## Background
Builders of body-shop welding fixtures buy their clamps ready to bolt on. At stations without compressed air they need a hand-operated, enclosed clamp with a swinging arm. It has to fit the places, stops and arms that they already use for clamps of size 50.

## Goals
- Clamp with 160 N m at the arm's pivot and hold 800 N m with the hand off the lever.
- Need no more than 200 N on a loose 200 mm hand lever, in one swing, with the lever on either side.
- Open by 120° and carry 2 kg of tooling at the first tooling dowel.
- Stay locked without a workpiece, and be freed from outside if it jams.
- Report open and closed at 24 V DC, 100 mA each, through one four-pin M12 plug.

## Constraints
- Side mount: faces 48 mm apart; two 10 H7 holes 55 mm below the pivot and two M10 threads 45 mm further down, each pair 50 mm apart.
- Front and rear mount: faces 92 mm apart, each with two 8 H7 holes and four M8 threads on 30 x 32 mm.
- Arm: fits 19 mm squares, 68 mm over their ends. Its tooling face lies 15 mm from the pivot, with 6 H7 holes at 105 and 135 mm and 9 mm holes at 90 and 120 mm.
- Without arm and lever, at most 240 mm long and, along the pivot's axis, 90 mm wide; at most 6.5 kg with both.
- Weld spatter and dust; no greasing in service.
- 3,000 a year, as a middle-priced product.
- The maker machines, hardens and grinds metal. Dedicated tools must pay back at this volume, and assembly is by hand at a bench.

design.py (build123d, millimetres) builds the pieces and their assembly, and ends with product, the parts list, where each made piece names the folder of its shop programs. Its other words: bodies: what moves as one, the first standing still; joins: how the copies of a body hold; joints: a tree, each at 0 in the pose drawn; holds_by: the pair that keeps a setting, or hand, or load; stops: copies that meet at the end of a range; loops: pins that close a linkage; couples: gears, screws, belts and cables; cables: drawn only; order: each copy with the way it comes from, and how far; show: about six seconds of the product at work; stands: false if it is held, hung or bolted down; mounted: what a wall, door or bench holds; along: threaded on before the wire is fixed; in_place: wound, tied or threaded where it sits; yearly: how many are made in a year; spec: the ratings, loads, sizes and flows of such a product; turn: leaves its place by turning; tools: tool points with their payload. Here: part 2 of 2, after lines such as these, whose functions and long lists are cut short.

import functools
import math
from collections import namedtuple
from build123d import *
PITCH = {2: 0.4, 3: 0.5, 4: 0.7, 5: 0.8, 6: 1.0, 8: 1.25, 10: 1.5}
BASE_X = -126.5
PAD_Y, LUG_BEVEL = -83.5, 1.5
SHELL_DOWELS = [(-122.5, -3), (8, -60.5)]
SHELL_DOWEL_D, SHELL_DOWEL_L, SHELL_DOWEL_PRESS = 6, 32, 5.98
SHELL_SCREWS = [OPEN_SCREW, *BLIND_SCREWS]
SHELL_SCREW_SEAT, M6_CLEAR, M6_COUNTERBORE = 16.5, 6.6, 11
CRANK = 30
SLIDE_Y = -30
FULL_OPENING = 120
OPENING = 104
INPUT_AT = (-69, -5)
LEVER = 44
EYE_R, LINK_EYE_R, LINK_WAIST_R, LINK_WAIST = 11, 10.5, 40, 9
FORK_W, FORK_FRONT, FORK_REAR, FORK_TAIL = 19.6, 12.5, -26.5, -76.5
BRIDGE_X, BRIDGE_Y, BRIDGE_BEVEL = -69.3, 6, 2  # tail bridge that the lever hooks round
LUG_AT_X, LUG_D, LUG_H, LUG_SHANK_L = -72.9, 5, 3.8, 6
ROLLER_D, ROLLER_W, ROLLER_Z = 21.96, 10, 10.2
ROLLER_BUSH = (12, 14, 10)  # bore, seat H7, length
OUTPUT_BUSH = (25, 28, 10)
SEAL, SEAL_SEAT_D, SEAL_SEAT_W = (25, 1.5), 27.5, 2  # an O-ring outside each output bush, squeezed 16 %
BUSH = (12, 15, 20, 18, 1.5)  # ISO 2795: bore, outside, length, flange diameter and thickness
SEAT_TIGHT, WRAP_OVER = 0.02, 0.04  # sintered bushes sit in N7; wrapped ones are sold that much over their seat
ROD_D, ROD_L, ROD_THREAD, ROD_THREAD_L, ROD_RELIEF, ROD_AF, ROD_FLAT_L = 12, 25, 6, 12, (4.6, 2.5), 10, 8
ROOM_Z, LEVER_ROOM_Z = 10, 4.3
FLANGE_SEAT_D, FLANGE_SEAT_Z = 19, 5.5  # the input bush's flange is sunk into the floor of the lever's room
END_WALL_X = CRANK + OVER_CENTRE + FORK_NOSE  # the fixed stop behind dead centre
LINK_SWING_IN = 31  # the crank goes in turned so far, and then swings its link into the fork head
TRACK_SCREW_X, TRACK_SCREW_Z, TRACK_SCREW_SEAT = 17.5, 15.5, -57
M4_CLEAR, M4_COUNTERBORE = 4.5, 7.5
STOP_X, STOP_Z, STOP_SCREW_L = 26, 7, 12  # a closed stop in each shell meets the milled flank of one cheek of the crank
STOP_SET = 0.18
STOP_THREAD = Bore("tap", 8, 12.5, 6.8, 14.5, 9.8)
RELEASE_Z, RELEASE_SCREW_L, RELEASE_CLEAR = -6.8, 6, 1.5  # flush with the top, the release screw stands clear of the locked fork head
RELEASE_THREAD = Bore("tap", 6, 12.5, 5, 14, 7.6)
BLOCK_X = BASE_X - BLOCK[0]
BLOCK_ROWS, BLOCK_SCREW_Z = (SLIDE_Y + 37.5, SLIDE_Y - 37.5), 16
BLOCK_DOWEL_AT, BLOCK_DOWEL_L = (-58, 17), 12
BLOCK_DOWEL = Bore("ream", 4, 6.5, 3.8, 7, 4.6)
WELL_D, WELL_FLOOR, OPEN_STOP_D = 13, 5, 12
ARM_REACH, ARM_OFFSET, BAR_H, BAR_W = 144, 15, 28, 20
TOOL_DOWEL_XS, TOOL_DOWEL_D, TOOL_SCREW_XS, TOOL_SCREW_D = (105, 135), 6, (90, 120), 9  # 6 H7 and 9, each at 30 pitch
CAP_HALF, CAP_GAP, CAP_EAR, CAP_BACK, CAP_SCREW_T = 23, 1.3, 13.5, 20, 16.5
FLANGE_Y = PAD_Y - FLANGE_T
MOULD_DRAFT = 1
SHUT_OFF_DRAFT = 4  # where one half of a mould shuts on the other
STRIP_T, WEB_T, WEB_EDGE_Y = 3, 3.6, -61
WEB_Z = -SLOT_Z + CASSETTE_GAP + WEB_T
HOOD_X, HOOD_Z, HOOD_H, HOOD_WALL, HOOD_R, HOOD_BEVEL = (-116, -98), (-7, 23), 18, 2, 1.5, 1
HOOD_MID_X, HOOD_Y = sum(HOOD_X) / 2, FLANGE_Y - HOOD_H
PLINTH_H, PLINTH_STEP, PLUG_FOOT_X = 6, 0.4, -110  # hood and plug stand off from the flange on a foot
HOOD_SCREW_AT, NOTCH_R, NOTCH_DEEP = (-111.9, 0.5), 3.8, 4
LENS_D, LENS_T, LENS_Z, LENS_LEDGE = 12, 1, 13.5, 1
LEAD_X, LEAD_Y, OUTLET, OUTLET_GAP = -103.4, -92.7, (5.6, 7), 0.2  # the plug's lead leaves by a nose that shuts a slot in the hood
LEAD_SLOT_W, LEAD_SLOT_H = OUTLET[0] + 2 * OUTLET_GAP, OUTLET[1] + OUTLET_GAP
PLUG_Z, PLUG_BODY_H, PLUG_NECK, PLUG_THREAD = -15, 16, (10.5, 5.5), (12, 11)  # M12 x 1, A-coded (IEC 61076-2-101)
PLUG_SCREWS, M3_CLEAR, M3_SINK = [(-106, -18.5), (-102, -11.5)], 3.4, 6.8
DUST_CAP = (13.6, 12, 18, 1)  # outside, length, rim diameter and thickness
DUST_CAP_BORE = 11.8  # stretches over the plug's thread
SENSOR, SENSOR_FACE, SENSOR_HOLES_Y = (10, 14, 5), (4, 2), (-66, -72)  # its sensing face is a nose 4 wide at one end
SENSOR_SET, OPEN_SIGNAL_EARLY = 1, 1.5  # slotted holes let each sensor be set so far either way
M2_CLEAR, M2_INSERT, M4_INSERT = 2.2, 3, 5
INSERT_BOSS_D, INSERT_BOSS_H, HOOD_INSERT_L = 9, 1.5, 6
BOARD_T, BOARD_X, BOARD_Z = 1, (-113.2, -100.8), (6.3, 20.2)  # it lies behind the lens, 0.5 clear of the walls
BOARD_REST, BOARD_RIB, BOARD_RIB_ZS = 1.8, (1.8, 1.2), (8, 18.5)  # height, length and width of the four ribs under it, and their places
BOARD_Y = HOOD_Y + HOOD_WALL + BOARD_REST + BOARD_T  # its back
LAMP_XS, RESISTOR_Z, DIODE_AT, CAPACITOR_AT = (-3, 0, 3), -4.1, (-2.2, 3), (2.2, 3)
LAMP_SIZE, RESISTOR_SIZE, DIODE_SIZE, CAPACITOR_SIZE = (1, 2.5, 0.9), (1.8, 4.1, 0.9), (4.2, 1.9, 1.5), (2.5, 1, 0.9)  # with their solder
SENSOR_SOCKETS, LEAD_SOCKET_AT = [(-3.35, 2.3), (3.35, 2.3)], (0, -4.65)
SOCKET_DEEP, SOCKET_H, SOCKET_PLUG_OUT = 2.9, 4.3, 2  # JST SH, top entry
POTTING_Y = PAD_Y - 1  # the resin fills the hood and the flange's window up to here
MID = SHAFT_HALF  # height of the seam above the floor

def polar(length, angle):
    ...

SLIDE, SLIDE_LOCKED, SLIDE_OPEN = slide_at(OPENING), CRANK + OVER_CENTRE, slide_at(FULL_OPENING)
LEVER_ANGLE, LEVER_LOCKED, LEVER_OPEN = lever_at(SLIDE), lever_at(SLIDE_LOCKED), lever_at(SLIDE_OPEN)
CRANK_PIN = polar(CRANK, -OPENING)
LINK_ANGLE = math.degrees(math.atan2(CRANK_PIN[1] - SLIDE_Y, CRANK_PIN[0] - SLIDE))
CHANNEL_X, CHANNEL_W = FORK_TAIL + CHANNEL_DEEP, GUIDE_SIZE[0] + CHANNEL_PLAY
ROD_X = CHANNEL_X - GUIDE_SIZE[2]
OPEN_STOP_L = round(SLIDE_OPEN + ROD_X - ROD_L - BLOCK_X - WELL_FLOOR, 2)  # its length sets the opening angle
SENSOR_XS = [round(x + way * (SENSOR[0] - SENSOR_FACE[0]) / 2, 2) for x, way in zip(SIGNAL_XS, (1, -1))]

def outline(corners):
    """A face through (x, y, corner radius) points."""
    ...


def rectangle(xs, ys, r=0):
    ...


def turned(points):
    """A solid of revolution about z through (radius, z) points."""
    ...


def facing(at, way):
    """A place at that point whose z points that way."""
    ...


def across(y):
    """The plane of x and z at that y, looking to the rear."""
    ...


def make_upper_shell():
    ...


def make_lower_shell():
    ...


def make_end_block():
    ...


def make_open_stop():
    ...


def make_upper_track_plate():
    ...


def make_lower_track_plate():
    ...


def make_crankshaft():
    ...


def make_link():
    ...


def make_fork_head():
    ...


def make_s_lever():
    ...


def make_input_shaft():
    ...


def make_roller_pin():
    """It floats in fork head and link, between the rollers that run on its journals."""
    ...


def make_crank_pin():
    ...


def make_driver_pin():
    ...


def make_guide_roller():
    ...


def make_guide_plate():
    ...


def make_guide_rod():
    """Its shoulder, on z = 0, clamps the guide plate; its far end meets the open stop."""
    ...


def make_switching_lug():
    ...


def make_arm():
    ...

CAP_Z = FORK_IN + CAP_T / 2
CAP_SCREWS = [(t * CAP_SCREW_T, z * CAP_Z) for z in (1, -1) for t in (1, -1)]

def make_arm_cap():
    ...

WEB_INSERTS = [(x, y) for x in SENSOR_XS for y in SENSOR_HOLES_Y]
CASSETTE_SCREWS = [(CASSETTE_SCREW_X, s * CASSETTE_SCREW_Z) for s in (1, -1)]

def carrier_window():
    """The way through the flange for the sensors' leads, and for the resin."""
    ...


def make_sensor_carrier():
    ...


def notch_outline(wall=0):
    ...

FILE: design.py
@functools.cache
def hood_hollow():
    """The room for the board, with the four ribs that it rests on."""
    xs, floor = (HOOD_X[0] + HOOD_WALL, HOOD_X[1] - HOOD_WALL), HOOD_Y + HOOD_WALL
    with BuildPart() as p:
        extrude(across(FLANGE_Y) * rectangle(xs, (HOOD_Z[0] + HOOD_WALL, HOOD_Z[1] - HOOD_WALL), 0.8), HOOD_H - HOOD_WALL, taper=MOULD_DRAFT)
        extrude(across(HOOD_Y) * notch_outline(HOOD_WALL * 0.75), -NOTCH_DEEP - HOOD_WALL, mode=Mode.SUBTRACT)
        with BuildSketch(across(HOOD_Y)) as boss:
            with Locations((HOOD_SCREW_AT[0] - NOTCH_R, HOOD_SCREW_AT[1])):
                SlotCenterToCenter(2 * NOTCH_R, 2 * NOTCH_R + 0.4)
        extrude(boss.sketch, -HOOD_H, taper=MOULD_DRAFT, mode=Mode.SUBTRACT)
        with BuildSketch(across(floor)) as ribs:
            with Locations(*[(x, z) for x in xs for z in BOARD_RIB_ZS]):
                RectangleRounded(2 * BOARD_RIB[0], BOARD_RIB[1], 0.4)
        extrude(ribs.sketch, -BOARD_REST, taper=MOULD_DRAFT, mode=Mode.SUBTRACT)
    return p.part


@functools.cache
def hood_room():
    """The hollow of the hood, with the screw hole and the slot for the plug's outlet."""
    with BuildPart() as p:
        add(hood_hollow())
        extrude(across(FLANGE_Y) * rectangle((LEAD_X - LEAD_SLOT_W / 2, LEAD_X + LEAD_SLOT_W / 2), (HOOD_Z[0] - 1, HOOD_Z[0] + HOOD_WALL + 1)), LEAD_SLOT_H, taper=SHUT_OFF_DRAFT)
        with BuildSketch(across(FLANGE_Y)):
            with Locations(HOOD_SCREW_AT):
                Circle(M4_CLEAR / 2 + 0.1)
        extrude(amount=HOOD_H - NOTCH_DEEP, taper=MOULD_DRAFT / 2)
    return p.part


def make_connector_hood():
    with BuildPart() as p:
        extrude(across(FLANGE_Y) * rectangle((HOOD_X[0] + PLINTH_STEP, HOOD_X[1]), HOOD_Z, HOOD_R), HOOD_H, taper=MOULD_DRAFT)
        chamfer(p.faces().sort_by(Axis.Y)[0].edges(), HOOD_BEVEL)
        extrude(across(FLANGE_Y) * rectangle((HOOD_X[0], HOOD_MID_X), HOOD_Z, HOOD_R), PLINTH_H, taper=MOULD_DRAFT)
        extrude(across(HOOD_Y + NOTCH_DEEP) * notch_outline(), NOTCH_DEEP, taper=-MOULD_DRAFT, mode=Mode.SUBTRACT)
        add(hood_room(), mode=Mode.SUBTRACT)
        with Locations(facing((HOOD_MID_X, HOOD_Y, LENS_Z), (0, -1, 0))):
            CounterBoreHole(LENS_D / 2 - LENS_LEDGE, LENS_D / 2 + 0.1, LENS_T, HOOD_WALL)
    return p.part


def make_lens():
    with BuildPart() as p:
        with BuildSketch():
            Circle(LENS_D / 2)
        extrude(amount=LENS_T)
    return p.part


def board_outline():
    """The board about the lens's centre, seen through the lens."""
    return rectangle([x - HOOD_MID_X for x in BOARD_X], [z - LENS_Z for z in BOARD_Z], 1)


def make_sensor_board():
    with BuildPart() as p:
        extrude(board_outline(), BOARD_T)
    return p.part


ON_BOARD = Plane((HOOD_MID_X, BOARD_Y, LENS_Z), x_dir=(1, 0, 0), z_dir=(0, -1, 0)).location
SOCKET_PLACES = [*[ON_BOARD * Location(at, 90) * Rot(180, 0, 0) for at in SENSOR_SOCKETS], ON_BOARD * Pos(*LEAD_SOCKET_AT) * Rot(180, 0, 0)]


def make_potting():
    """Clear resin, poured through the flange's window: it seals board and sockets, and the hood to the flange and the plug."""
    with BuildPart() as p:
        add([hood_hollow(), carrier_window()])
        split(bisect_by=across(POTTING_Y))
        with BuildSketch(across(HOOD_Y + LENS_T)):
            with Locations((HOOD_MID_X, LENS_Z)):
                Circle(LENS_D / 2 - LENS_LEDGE)
        extrude(amount=LENS_T - HOOD_WALL)
        add([ON_BOARD * make_sensor_board(), *[place * make_socket(ways) for place, ways in zip(SOCKET_PLACES, (3, 3, 4))]], mode=Mode.SUBTRACT)
        for size, places in ((LAMP_SIZE, [(x, 0) for x in LAMP_XS]), (RESISTOR_SIZE, [(x, RESISTOR_Z) for x in LAMP_XS]), (DIODE_SIZE, [DIODE_AT]), (CAPACITOR_SIZE, [CAPACITOR_AT])):
            with Locations(*[ON_BOARD * Pos(*at, BOARD_T + size[2] / 2) for at in places]):
                Box(*size, mode=Mode.SUBTRACT)
    return p.part


# ---------------------------------------------------------------- bought parts
SOCKET_HEADS = {4: (7, 3), 5: (8.5, 4), 6: (10, 5)}  # ISO 4762: head diameter and key


def shank(d, length):
    return [(0, -length), (0.4 * d, -length), (d / 2, 0.1 * d - length)]


def key_socket(top, key, deep):
    with BuildPart() as p:
        with BuildSketch(Plane.XY.offset(top)):
            RegularPolygon(key / 2, 6, major_radius=False)
        extrude(amount=-deep)
    return p.part


def make_cap_screw(d, length):
    head, key = SOCKET_HEADS[d]
    with BuildPart() as p:
        add(turned([*shank(d, length), (d / 2, 0), (head / 2, 0), (head / 2, 0.9 * d), (0.45 * head, d), (0, d)]))
        add(key_socket(d, key, 0.55 * d), mode=Mode.SUBTRACT)
    return p.part


def make_set_screw(d, length):
    with BuildPart() as p:
        add(turned([(0, -length), (d / 2 - 0.6, -length), (d / 2, 0.6 - length), (d / 2, 0), (0, 0)]))
        add(key_socket(0, d / 2, 0.39 * length), mode=Mode.SUBTRACT)
    return p.part


def make_plug_screw():
    with BuildPart() as p:
        add(turned([*shank(3, 10), (1.5, -1.86), (3.36, 0), (0, 0)]))
        add(key_socket(0, 2, 1.3), mode=Mode.SUBTRACT)
    return p.part


def make_pan_screw(length):
    with BuildPart() as p:
        add(turned([*shank(2, length), (1, 0), (2, 0), (2, 0.8), (1.2, 1.6), (0, 1.6)]))
        with BuildSketch(Plane.XY.offset(1.6)):
            Rectangle(2, 0.5)
            Rectangle(0.5, 2)
        extrude(amount=-1, mode=Mode.SUBTRACT)
    return p.part


def make_dowel(d, length):
    with BuildPart() as p:
        Cylinder(d / 2, length, align=(Align.CENTER, Align.CENTER, Align.MIN))
        chamfer(p.edges().filter_by(GeomType.CIRCLE), d / 10)
    return p.part


def make_insert(d, length):
    with BuildPart() as p:
        Cylinder((d + 1) / 2, length, align=(Align.CENTER, Align.CENTER, Align.MAX))
        Hole(d / 2)
    return p.part


def make_wrapped_bush(size):
    r, out, w = size[0] / 2, (size[1] + WRAP_OVER) / 2, size[2]
    with BuildPart() as p:
        add(turned([(r + 0.2, 0), (out - 0.15, 0), (out, 0.6), (out, w - 0.6), (out - 0.15, w), (r + 0.2, w), (r, w - 0.2), (r, 0.2)]))
    return p.part


def make_output_seal():
    with BuildPart() as p:
        Torus(sum(SEAL) / 2, SEAL[1] / 2)
    return p.part


def make_input_bush():
    bore, out, length, flange, t = BUSH
    with BuildPart() as p:
        add(turned([(bore / 2 + 0.3, 0), (flange / 2, 0), (flange / 2, t), (out / 2, t), (out / 2, length - 0.4), (out / 2 - 0.4, length), (bore / 2, length), (bore / 2, 0.3)]))
    return p.part


def make_sensor():
    """Its sensing face looks to +y, and its lead leaves to +x."""
    half, shoulder = SENSOR[0] / 2, WEB_EDGE_Y - SENSOR_FACE[1]
    with BuildPart() as p:
        with BuildSketch():
            add(outline([(-half, WEB_EDGE_Y - SENSOR[1], 0.5), (half, WEB_EDGE_Y - SENSOR[1], 0.5), (half, shoulder, 0.5),
                         (SENSOR_FACE[0] - half, shoulder, 0), (SENSOR_FACE[0] - half, WEB_EDGE_Y, 0), (-half, WEB_EDGE_Y, 0)]))
            with Locations(*[(0, y) for y in SENSOR_HOLES_Y]):
                SlotCenterToCenter(2 * SENSOR_SET, M2_CLEAR, mode=Mode.SUBTRACT)
        extrude(amount=SENSOR[2] / 2, both=True)
    return p.part


def make_socket(ways):
    """A top-entry socket on z = 0, with its keyed plug standing out of it."""
    with BuildPart() as p:
        with BuildSketch():
            Rectangle(ways + 2, SOCKET_DEEP)
        extrude(amount=SOCKET_H)
        with BuildSketch(Plane.XY.offset(SOCKET_H)):
            Rectangle(ways + 1, SOCKET_DEEP - 0.8)
        extrude(amount=SOCKET_PLUG_OUT)
    return p.part


PLUG_END_Y = HOOD_Y - PLUG_NECK[1] - PLUG_THREAD[1]
PLUG_TAP_DEEP = 7


def make_m12_plug():
    neck, thread = PLUG_NECK[0] / 2, PLUG_THREAD[0] / 2
    length, zs = PLUG_NECK[1] + PLUG_THREAD[1], (PLUG_Z - PLUG_BODY_H / 2, PLUG_Z + PLUG_BODY_H / 2)
    with BuildPart() as p:
        extrude(across(FLANGE_Y - PLINTH_H) * rectangle(HOOD_X, zs, HOOD_R), HOOD_H - PLINTH_H)
        extrude(across(FLANGE_Y) * rectangle((PLUG_FOOT_X, HOOD_X[1]), zs, HOOD_R), PLINTH_H)
        with BuildSketch(Plane.XY.offset(zs[1])):
            with Locations((LEAD_X, FLANGE_Y - OUTLET[1] / 2)):
                Trapezoid(*OUTLET, 90 - SHUT_OFF_DRAFT, rotation=180)
        extrude(amount=HOOD_WALL)
        with Locations(facing((HOOD_MID_X, HOOD_Y, PLUG_Z), (0, -1, 0))):
            add(turned([(0, 0), (neck, 0), (neck, PLUG_NECK[1]), (thread, PLUG_NECK[1]), (thread, length - 0.6), (thread - 0.6, length), (4.2, length), (4.2, length - 9), (0, length - 9)]))
        with BuildSketch(across(PLUG_END_Y + 9)):
            with Locations((HOOD_MID_X, PLUG_Z)):
                with PolarLocations(2.5, 4, 45):
                    Circle(0.5)
                with Locations((0, 4.2)):
                    Circle(0.8)
        extrude(amount=6.5)
        with Locations(*[facing((x, FLANGE_Y, z), (0, 1, 0)) for x, z in PLUG_SCREWS]):
            Hole(1.5, PLUG_TAP_DEEP)
    return p.part


def make_dust_cap():
    """It sits with its floor, z = 0, on the plug's mouth."""
    out, length, rim, t = DUST_CAP
    with BuildPart() as p:
        add(turned([(0, 0), (DUST_CAP_BORE / 2, 0), (DUST_CAP_BORE / 2, 2 * t - length), (out / 2, 2 * t - length), (out / 2, t), (rim / 2, t), (rim / 2, 2 * t), (0, 2 * t)]))
    return p.part


# ---------------------------------------------------------------- where the bodies stand
FRAME = Location((0, 0, MID))
ON_CRANK = Location((0, 0, MID), -OPENING)
ON_ARM = Location((0, 0, MID), 90 - OPENING)
ON_CAP = ON_ARM * Rot(0, 0, 45)
ON_SLIDE = Location((SLIDE, SLIDE_Y, MID))
ON_LEVER = Location((*INPUT_AT, MID), LEVER_ANGLE)
BOTH_SIDES = (Location(), Rot(180, 0, 0))
FRONT, REAR, TOP, BASE, UP, DOWN = (0, 1, 0), (0, -1, 0), (1, 0, 0), (-1, 0, 0), (0, 0, 1), (0, 0, -1)
SENSOR_Z = WEB_Z + SENSOR[2] / 2

if __name__ == "__main__":
    large, small, bush, seal = make_wrapped_bush(OUTPUT_BUSH), make_wrapped_bush(ROLLER_BUSH), make_input_bush(), make_output_seal()
    roller, cap, sensor, socket = make_guide_roller(), make_arm_cap(), make_sensor(), make_socket(3)
    shell_screw, block_screw, cap_screw, track_screw = make_cap_screw(6, 30), make_cap_screw(6, 50), make_cap_screw(6, 25), make_cap_screw(4, 10)
    shell_dowel, block_dowel = make_dowel(SHELL_DOWEL_D, SHELL_DOWEL_L), make_dowel(BLOCK_DOWEL.d, BLOCK_DOWEL_L)
    insert, sensor_screw, plug_screw = make_insert(2, 3), make_pan_screw(8), make_plug_screw()
    closed_stop, cassette_screw = make_set_screw(STOP_THREAD.d, STOP_SCREW_L), make_cap_screw(5, 12)
    assembly = Compound(children=[
        FRAME * make_lower_shell(),  # Lower shell-1
        FRAME * make_upper_shell(),  # Upper shell-1
        *[FRAME * Pos(x, y, -SHELL_DOWEL_L / 2) * shell_dowel for x, y in SHELL_DOWELS],  # Shell dowel
        *[FRAME * facing((x, y, -SHELL_SCREW_SEAT), DOWN) * shell_screw for x, y in SHELL_SCREWS],  # Shell screw
        *[FRAME * side * Pos(0, 0, ROOM_Z) * large for side in BOTH_SIDES],  # Output bearing
        *[FRAME * side * Pos(0, 0, ROOM_Z + OUTPUT_BUSH[2] + SEAL_SEAT_W / 2) * seal for side in BOTH_SIDES],  # Output seal
        *[FRAME * Pos(*INPUT_AT) * side * Pos(0, 0, FLANGE_SEAT_Z - BUSH[4]) * bush for side in BOTH_SIDES],  # Input bush
        FRAME * make_upper_track_plate(),  # Upper track plate-1
        FRAME * make_lower_track_plate(),  # Lower track plate-1
        *[FRAME * facing((TRACK_SCREW_X, TRACK_SCREW_SEAT, s * TRACK_SCREW_Z), REAR) * track_screw for s in (1, -1)],  # Track screw
        *[FRAME * facing((STOP_X, EYE_R - STOP_SET + STOP_SCREW_L, s * STOP_Z), FRONT) * closed_stop for s in (1, -1)],  # Closed stop
        FRAME * facing((END_WALL_X + RELEASE_CLEAR + RELEASE_SCREW_L, SLIDE_Y, RELEASE_Z), TOP) * make_set_screw(RELEASE_THREAD.d, RELEASE_SCREW_L),  # Release screw-1
        FRAME * make_end_block(),  # End block-1
        *[FRAME * facing((BASE_X - BLOCK_DOWEL_L / 2, BLOCK_DOWEL_AT[0], s * BLOCK_DOWEL_AT[1]), TOP) * block_dowel for s in (1, -1)],  # Block dowel
        *[FRAME * facing((BLOCK_X, y, s * BLOCK_SCREW_Z), BASE) * block_screw for y in BLOCK_ROWS for s in (1, -1)],  # Block screw
        FRAME * facing((BLOCK_X + WELL_FLOOR + OPEN_STOP_L / 2, SLIDE_Y, 0), TOP) * make_open_stop(),  # Open stop-1
        FRAME * facing((BLOCK_X, SLIDE_Y, 0), BASE) * make_cap_screw(6, 12),  # Stop screw-1
        ON_CRANK * make_crankshaft(),  # Crankshaft-1
        ON_CRANK * Pos(CRANK, 0) * make_crank_pin(),  # Crank pin-1
        ON_ARM * make_arm(),  # Arm-1
        *[ON_CAP * Pos(0, 0, s * CAP_Z) * cap for s in (1, -1)],  # Arm cap
        *[ON_CAP * facing((t, CAP_EAR, z), FRONT) * cap_screw for t, z in CAP_SCREWS],  # Cap screw
        ON_SLIDE * Rot(0, 0, LINK_ANGLE) * make_link(),  # Link-1
        ON_SLIDE * make_fork_head(),  # Fork head-1
        ON_SLIDE * make_roller_pin(),  # Roller pin-1
        *[ON_SLIDE * side * Pos(0, 0, ROLLER_Z + ROLLER_W / 2) * roller for side in BOTH_SIDES],  # Guide roller
        *[ON_SLIDE * side * Pos(0, 0, ROLLER_Z) * small for side in BOTH_SIDES],  # Roller bearing
        ON_SLIDE * Plane.YZ.offset(ROD_X).location * make_guide_plate(),  # Guide plate-1
        ON_SLIDE * Plane.YZ.offset(ROD_X).location * make_guide_rod(),  # Guide rod-1
        ON_SLIDE * facing((LUG_AT_X, FORK_REAR, 0), REAR) * make_switching_lug(),  # Switching lug-1
        ON_LEVER * make_input_shaft(),  # Input shaft-1
        ON_LEVER * make_s_lever(),  # S-lever-1
        ON_LEVER * Pos(LEVER, 0) * make_driver_pin(),  # Driver pin-1
        FRAME * make_sensor_carrier(),  # Sensor carrier-1
        *[FRAME * facing((x, FLANGE_Y, z), REAR) * cassette_screw for x, z in CASSETTE_SCREWS],  # Cassette screw
        *[FRAME * Pos(x, y, WEB_Z) * insert for x, y in WEB_INSERTS],  # Web insert
        *[FRAME * Pos(x, 0, SENSOR_Z) * Rot(0, turn, 0) * sensor for x, turn in zip(SENSOR_XS, (0, 180))],  # Sensor
        *[FRAME * Pos(x, y, WEB_Z + SENSOR[2]) * sensor_screw for x in SENSOR_XS for y in SENSOR_HOLES_Y],  # Sensor screw
        FRAME * ON_BOARD * make_sensor_board(),  # Sensor board-1
        *[FRAME * place * socket for place in SOCKET_PLACES[:2]],  # Sensor socket
        FRAME * SOCKET_PLACES[2] * make_socket(4),  # Lead socket-1
        FRAME * make_potting(),  # Potting-1
        FRAME * make_m12_plug(),  # M12 plug-1
        *[FRAME * facing((x, PAD_Y, z), FRONT) * plug_screw for x, z in PLUG_SCREWS],  # Plug screw
        FRAME * facing((HOOD_MID_X, PLUG_END_Y, PLUG_Z), REAR) * make_dust_cap(),  # Dust cap-1
        FRAME * make_connector_hood(),  # Connector hood-1
        FRAME * facing((HOOD_MID_X, HOOD_Y + LENS_T, LENS_Z), REAR) * make_lens(),  # Lens-1
        FRAME * facing((HOOD_SCREW_AT[0], FLANGE_Y, HOOD_SCREW_AT[1]), REAR) * make_insert(4, HOOD_INSERT_L),  # Hood insert-1
        FRAME * facing((HOOD_SCREW_AT[0], HOOD_Y + NOTCH_DEEP, HOOD_SCREW_AT[1]), REAR) * make_cap_screw(4, 20),  # Hood screw-1
    ])


# ---------------------------------------------------------------- product
def made(name, material, finish, **more):
    return name, {"folder": name.lower().replace(" ", "_").replace("-", "_"), "material": material, "finish": finish, **more}


def bought(name, what, finish, **more):
    return name, {"bought": what, "finish": finish, **more}


def thread(male, d, start, end):
    return {"male": male, "d": d, "pitch": PITCH[d], "from": list(start), "to": list(end)}


def copies(name, count):
    return [f"{name}-{k + 1}" for k in range(count)]


def put(names, way=None, travel=60):
    return {"put": names.split(", ") if isinstance(names, str) else names, **({"from": list(way), "travel": travel} if way else {})}


def shell_group(side, k, way):
    """A shell with its seal, bushes and track plate, all fitted from the seam."""
    parts = (f"Output seal-{k}", f"Output bearing-{k}", f"Input bush-{k}", f"{side} track plate-1")
    return [put(f"{side} shell-1"), *[put(part, way, 40) for part in parts], put(f"Track screw-{k}", REAR, 40)]


ALU, CASE, HARD, BLACK = "aluminium 6061-T6", "case-hardening steel 16MnCr5", "bearing steel 100Cr6", "blackened steel"
PHOSPHATED = "phosphated steel"  # manganese phosphate holds the grease on faces that slide
TO_CAP = (*polar(1, 225 - OPENING), 0)
TO_LINK = (*polar(1, LINK_ANGLE), 0)
TOOL_POINT = list((ON_ARM * Pos(TOOL_DOWEL_XS[0], -ARM_OFFSET)).position)
DRIVER_AT = list((ON_LEVER * Pos(LEVER, 0)).position)
LOCK, OPEN = LEVER_LOCKED - LEVER_ANGLE, LEVER_OPEN - LEVER_ANGLE
MOUTH_Y, CORE_D, CORE_PITCH, CORE_BEND = BOARD_Y + SOCKET_H + SOCKET_PLUG_OUT, 0.8, 1, 3
SENSOR_LEAD_Y = -73


def core(colour, *way):
    """One core of a lead, through (x, y, z, direction) about the seam."""
    return {"d": CORE_D, "finish": f"{colour} plastic", "through": [["housing", [x, y, MID + z], list(heading)] for x, y, z, heading in way]}


def plug_core(k, colour):
    """From the plug's outlet up to the lead socket."""
    offset, z = (k - 1.5) * CORE_PITCH, LENS_Z + LEAD_SOCKET_AT[1]
    x = HOOD_MID_X + LEAD_SOCKET_AT[0] + offset
    return core(colour, (LEAD_X + offset, LEAD_Y, HOOD_Z[0] + HOOD_WALL, UP), (LEAD_X + offset, LEAD_Y, 0, UP), (x, MOUTH_Y, z, REAR))


def sensor_core(side, k, colour):
    """From a sensor along the web, through the flange's window and up to its socket. Side is 0 for the open sensor, 1 for the closed one."""
    way, (u, v) = 1 - 2 * side, SENSOR_SOCKETS[side]
    x, y = LEAD_X - way * (2.5 - k) * CORE_PITCH, SENSOR_LEAD_Y + (k - 1) * CORE_PITCH
    return core(colour, (SENSOR_XS[side] + way * SENSOR[0] / 2, y, SENSOR_Z, (way, 0, 0)), (x - way * (CORE_BEND + k * CORE_PITCH), y, SENSOR_Z, (way, 0, 0)),
                (x, y - CORE_BEND - k * CORE_PITCH, SENSOR_Z, REAR), (x, FLANGE_Y + 1, SENSOR_Z, REAR), (x, FLANGE_Y + 1 - CORE_BEND, SENSOR_Z + CORE_BEND + 1, UP),
                (HOOD_MID_X + u, MOUTH_Y, LENS_Z + v + way * (1 - k) * CORE_PITCH, REAR))


product = {
    "name": "Manual toggle clamp, size 50, forked arm, 120 degrees",
    "yearly": 3000,
    "pieces": dict([
        made("Lower shell", ALU, "aluminium"),
        made("Upper shell", ALU, "aluminium"),
        made("End block", "mild steel S235", "zinc steel"),  # it ties the shells and takes the blows on the open stop
        made("Open stop", "steel C45", BLACK),
        made("Upper track plate", CASE, "steel"),
        made("Lower track plate", CASE, "steel"),
        made("Crankshaft", CASE, "steel"),
        made("Crank pin", HARD, "steel"),
        made("Arm", "alloy steel 42CrMo4", "#4a3226 paint"),  # quenched and tempered to 30 HRC at the foundry, before any cut; a brown oxide finish
        made("Arm cap", "alloy steel 42CrMo4", BLACK),
        made("Link", CASE, PHOSPHATED),
        made("Fork head", CASE, PHOSPHATED, threads=[thread(False, ROD_THREAD, (CHANNEL_X, 0, 0), (BRIDGE_X, 0, 0))]),
        made("Roller pin", HARD, "steel"),
        made("Guide roller", HARD, "steel"),
        made("Guide plate", "phosphor bronze", "bronze"),
        made("Guide rod", "steel C45", "steel", threads=[thread(True, ROD_THREAD, (0, 0, ROD_RELIEF[1]), (0, 0, ROD_THREAD_L))]),
        made("Switching lug", "free-cutting steel 11SMnPb30", "steel"),
        made("Input shaft", "alloy steel 42CrMo4", "steel"),
        made("S-lever", "alloy steel 42CrMo4", "steel"),
        made("Driver pin", HARD, "steel"),
        made("Sensor carrier", "PA6-GF30", "black plastic"),
        made("Connector hood", "PC", "black plastic"),
        made("Lens", "acrylic", "#4a4442 plastic"),  # smoked, so that the lamps shine through
        made("Sensor board", "FR4", "green plastic"),
        bought("Shell dowel", f"ISO2338 {SHELL_DOWEL_D}x{SHELL_DOWEL_L}", "steel"),
        bought("Block dowel", f"ISO2338 {BLOCK_DOWEL.d}x{BLOCK_DOWEL_L}", "steel"),
        bought("Shell screw", "ISO4762 M6x30", BLACK),
        bought("Block screw", "ISO4762 M6x50", BLACK),
        bought("Stop screw", "ISO4762 M6x12 with locking patch", BLACK),
        bought("Cap screw", "ISO4762 M6x25 12.9", BLACK),  # tightened to 15 N m
        bought("Track screw", "ISO4762 M4x10 with locking patch", BLACK),
        bought("Cassette screw", "ISO4762 M5x12 with locking patch", BLACK),
        bought("Hood screw", "ISO4762 M4x20 with locking patch", "zinc steel"),
        bought("Closed stop", f"ISO4026 M{STOP_THREAD.d}x{STOP_SCREW_L} 45H", BLACK),
        bought("Release screw", f"ISO4026 M{RELEASE_THREAD.d}x{RELEASE_SCREW_L} 45H with locking patch", BLACK),  # four turns in push a jammed toggle back over centre; it is then wound back flush
        bought("Plug screw", "ISO10642 M3x10 with locking patch", "zinc steel"),
        bought("Sensor screw", "ISO7045 M2x8 with locking patch", "zinc steel"),
        bought("Web insert", "INSERT M2x3", "brass"),
        bought("Hood insert", f"INSERT M4x{HOOD_INSERT_L}", "brass"),
        bought("Output bearing", "wrapped plain bush ISO 3547, 25 x 28 x 10, steel backed, bronze and PTFE lined, 62 kN static", "bronze", material="phosphor bronze", grams=9),
        bought("Roller bearing", "wrapped plain bush ISO 3547, 12 x 14 x 10, steel backed, bronze and PTFE lined, 30 kN static", "bronze", material="phosphor bronze", grams=3),
        bought("Output seal", f"ORING {SEAL[0]}x{SEAL[1]}", "black rubber", material="rubber NBR"),
        bought("Input bush", "flanged sintered bronze bush ISO 2795, 12 x 15 x 20", "bronze", material="sintered bronze", grams=9),
        bought("Sensor", "potted flush inductive proximity sensor 10 x 14 x 5, 1.5 mm, IP67, PNP normally open, 10 to 30 V DC 100 mA, short-circuit proof, with lead", "black plastic",
               material="PBT-GF30", grams=3),
        bought("Sensor socket", "JST SH 3-way top-entry socket with its keyed plug, 50 V 1 A", "white plastic", material="PA6", grams=0.2),
        bought("Lead socket", "JST SH 4-way top-entry socket with its keyed plug, 50 V 1 A", "white plastic", material="PA6", grams=0.2),
        bought("Potting", "clear two-part polyurethane potting resin", "clear", material="resin", grams=5),
        bought("M12 plug", "M12 A-coded 4-pin male connector in a square die-cast body, 30 V 4 A, with lead", "#606064 paint", material="zinc", grams=24,
               threads=[thread(False, 3, (x, FLANGE_Y, z), (x, FLANGE_Y - PLUG_TAP_DEEP, z)) for x, z in PLUG_SCREWS]),
        bought("Dust cap", "push-on dust cap for an M12 plug", "#e4e2d2 plastic", material="LDPE", grams=0.7, flexible=True),  # translucent
    ]),
    "bodies": {
        "housing": ["Lower shell-1"],
        "input": ["Input shaft-1", "S-lever-1", "Driver pin-1"],
        "slider": ["Fork head-1", "Roller pin-1", "Guide plate-1", "Guide rod-1", "Switching lug-1"],
        "link": ["Link-1"],
        "arm": ["Crankshaft-1", "Crank pin-1", "Arm-1", *copies("Arm cap", 2), *copies("Cap screw", 4)],
        "upper roller": ["Guide roller-1", "Roller bearing-1"],
        "lower roller": ["Guide roller-2", "Roller bearing-2"],
    },
    "joins": [
        *[[f"{part}-{k}", shell, "press"] for part in ("Output bearing", "Input bush", "Block dowel") for k, shell in ((1, "Upper shell-1"), (2, "Lower shell-1"))],
        *[[dowel, "Lower shell-1", "press"] for dowel in copies("Shell dowel", 2)],
        *[[f"Roller bearing-{k}", f"Guide roller-{k}", "press"] for k in (1, 2)],
        ["Crank pin-1", "Crankshaft-1", "press"],
        ["Switching lug-1", "Fork head-1", "press"],
        ["Driver pin-1", "S-lever-1", "press"],
        ["Guide rod-1", "Fork head-1", "glue"],  # thread locker
        *[[f"Closed stop-{k}", shell, "glue"] for k, shell in ((1, "Upper shell-1"), (2, "Lower shell-1"))],  # thread locker, once they are set
        *[[name, "Sensor carrier-1", "press"] for name in (*copies("Web insert", 4), "Hood insert-1")],  # knurled and melted in
        *[[name, "Sensor board-1", "solder"] for name in (*copies("Sensor socket", 2), "Lead socket-1")],
        ["Lens-1", "Connector hood-1", "glue"],
        *[["Potting-1", name, "glue"] for name in ("Connector hood-1", "Sensor board-1")],
        ["Dust cap-1", "M12 plug-1", "press"],
    ],

    "joints": [
        # Closed, the link stands 2.9 degrees past dead centre, and a load on the arm drives the slider onto the shells' end wall.
        {"name": "input", "type": "hinge", "on": "housing", "moves": "input", "at": [*INPUT_AT, MID], "axis": UP, "range": [OPEN, LOCK], "holds_by": "hand"},
        {"name": "slide", "type": "slide", "on": "housing", "moves": "slider", "at": [SLIDE, SLIDE_Y, MID], "axis": TOP, "range": [SLIDE_OPEN - SLIDE, SLIDE_LOCKED - SLIDE]},
        {"name": "toggle", "type": "hinge", "on": "slider", "moves": "link", "at": [SLIDE, SLIDE_Y, MID], "axis": UP},
        {"name": "swing", "type": "hinge", "on": "housing", "moves": "arm", "at": [0, 0, MID], "axis": UP, "range": [OPENING - FULL_OPENING, OPENING]},
        *[{"name": name, "type": "hinge", "on": "slider", "moves": name, "at": [SLIDE, SLIDE_Y, MID + s * TRACK_SCREW_Z], "axis": UP} for name, s in (("upper roller", 1), ("lower roller", -1))],
    ],
    "loops": [
        {"between": ["slider", "input"], "type": "slot", "at": DRIVER_AT, "axis": UP, "along": FRONT},
        {"between": ["link", "arm"], "at": [*CRANK_PIN, MID], "axis": UP},
    ],
    "couples": [{"follows": name, "drive": "slide", "between": [f"Guide roller-{k}", f"{side} track plate-1"], "friction": True}
                for k, name, side in ((1, "upper roller", "Upper"), (2, "lower roller", "Lower"))],
    "stops": [
        *[{"joint": "input", "at": LOCK, "between": ["Fork head-1", shell]} for shell in ("Upper shell-1", "Lower shell-1")],
        {"joint": "input", "at": OPEN, "between": ["Guide rod-1", "Open stop-1"]},
        *[{"joint": "swing", "at": OPENING, "between": ["Crankshaft-1", stop]} for stop in copies("Closed stop", 2)],
    ],
    # The one supply rail is 24 V DC from the plant's controller, 0.25 A at most, on pins 1 and 3 of the M12 plug.
    # The plug's four-core lead goes to J1 on the board; D1 guards against reversed poles and feeds the green lamp and both sensors.
    # The open sensor (J2) drives pin 2 and the red lamp, the closed sensor (J3) pin 4 and the yellow lamp, 100 mA each.
    # There is no motor, brake or stop button: the operator's hand is the drive.
    # Board, sockets and the cores' ends lie in the hood's potting; only the potted sensors and their leads are in the linkage's room.
    "cables": [
        *[plug_core(k, colour) for k, colour in enumerate(("brown", "white", "blue", "black"))],
        *[sensor_core(side, k, colour) for side in (0, 1) for k, colour in enumerate(("brown", "black", "blue"))],
    ],
    # Greased for life as it goes together, with 10 g of lithium EP2 grease with MoS2: pins, the link's eyes and their stores,
    # the driver slot, the grooves, the crank's cheeks and the seals. The grease keeps the lower roller where it is set down.
    "order": [
        *shell_group("Lower", 2, UP),
        put(copies("Shell dowel", 2), UP, 40),
        {"group": "lower roller", "steps": [put("Guide roller-2"), put("Roller bearing-2", UP, 20)]},
        put("@lower roller", UP, 40),
        {"group": "slider", "steps": [
            put("Fork head-1"), put("Switching lug-1", REAR, 20), put("S-lever-1", FRONT, 50), put("Driver pin-1", UP, 30),
            put("Guide plate-1", BASE, 80), put("Guide rod-1", BASE, 30)]},
        put("@slider", UP, 50),
        put("Input shaft-1", UP, 70),
        {"group": "crank", "steps": [put("Crankshaft-1"), put("Link-1", [-v for v in TO_LINK], 40), put("Crank pin-1", UP, 30)]},
        {**put("@crank", UP, 70), "turn": {"at": [0, 0, MID], "axis": UP, "angle": LINK_SWING_IN}},
        put("Roller pin-1", UP, 50),
        {"group": "upper roller", "steps": [put("Guide roller-1"), put("Roller bearing-1", UP, 20)]},
        put("@upper roller", UP, 40),
        {"group": "upper half", "steps": shell_group("Upper", 1, DOWN)},
        put("@upper half", UP, 60),
        put(copies("Shell screw", 4), DOWN, 50),
        put(copies("Block dowel", 2), BASE, 20),
        {"group": "block", "steps": [put("End block-1"), put("Open stop-1", TOP, 50), put("Stop screw-1", BASE, 30)]},
        put("@block", BASE, 50),
        put(copies("Block screw", 4), BASE, 60),
        put(copies("Closed stop", 2), FRONT, 20),
        put("Release screw-1", TOP, 20),
        {"group": "board", "steps": [put("Sensor board-1"), put([*copies("Sensor socket", 2), "Lead socket-1"], FRONT, 10)]},
        {"group": "hood", "steps": [put("Connector hood-1"), put("Lens-1", REAR, 10), put("@board", FRONT, 25)]},
        {"group": "cassette", "steps": [
            put("Sensor carrier-1"), put(copies("Web insert", 4), UP, 15), put("Hood insert-1", REAR, 15),
            put("M12 plug-1", REAR, 20), put(copies("Plug screw", 2), FRONT, 40),
            put(copies("Sensor", 2), UP, 15), put(copies("Sensor screw", 4), UP, 20),
            put("@hood", REAR, 25), put("Hood screw-1", REAR, 30), {"put": ["Potting-1"], "in_place": "poured"}]},
        put("@cassette", REAR, 40),
        put(copies("Cassette screw", 2), REAR, 45),
        put("Arm-1", [-v for v in TO_CAP], 110),
        put(copies("Arm cap", 2), TO_CAP, 30),
        put(copies("Cap screw", 4), TO_CAP, 40),
        put("Dust cap-1", REAR, 20),
    ],
    "show": [
        {"move": {"input": LOCK}, "seconds": 1.8},
        {"light": True, "seconds": 0.8},
        {"move": {"input": OPEN}, "seconds": 1.8},
        {"move": {"input": LOCK}, "seconds": 1.5},
        {"move": {"input": 0}, "seconds": 1.2},
    ],
    "tools": [{"on": "Arm-1", "at": TOOL_POINT, "payload_kg": 2}],
    "stands": False,
    "mounted": ["Lower shell-1", "Upper shell-1"],
    "spec": {
        "grams": 5800,
        "volts": 24,
        # The hand does not turn the hexagon itself: it pulls with 200 N on a 200 mm lever that is supplied loose and not drawn
        "work": [{"drive": "input", "by": "arm", "out": "swing", "travel": FULL_OPENING, "newtons": 160000, "rated": 40000}],
        "loads": [{"joint": "input", "newton_metres": 40}, {"joint": "swing", "newton_metres": 800}],
    },
}
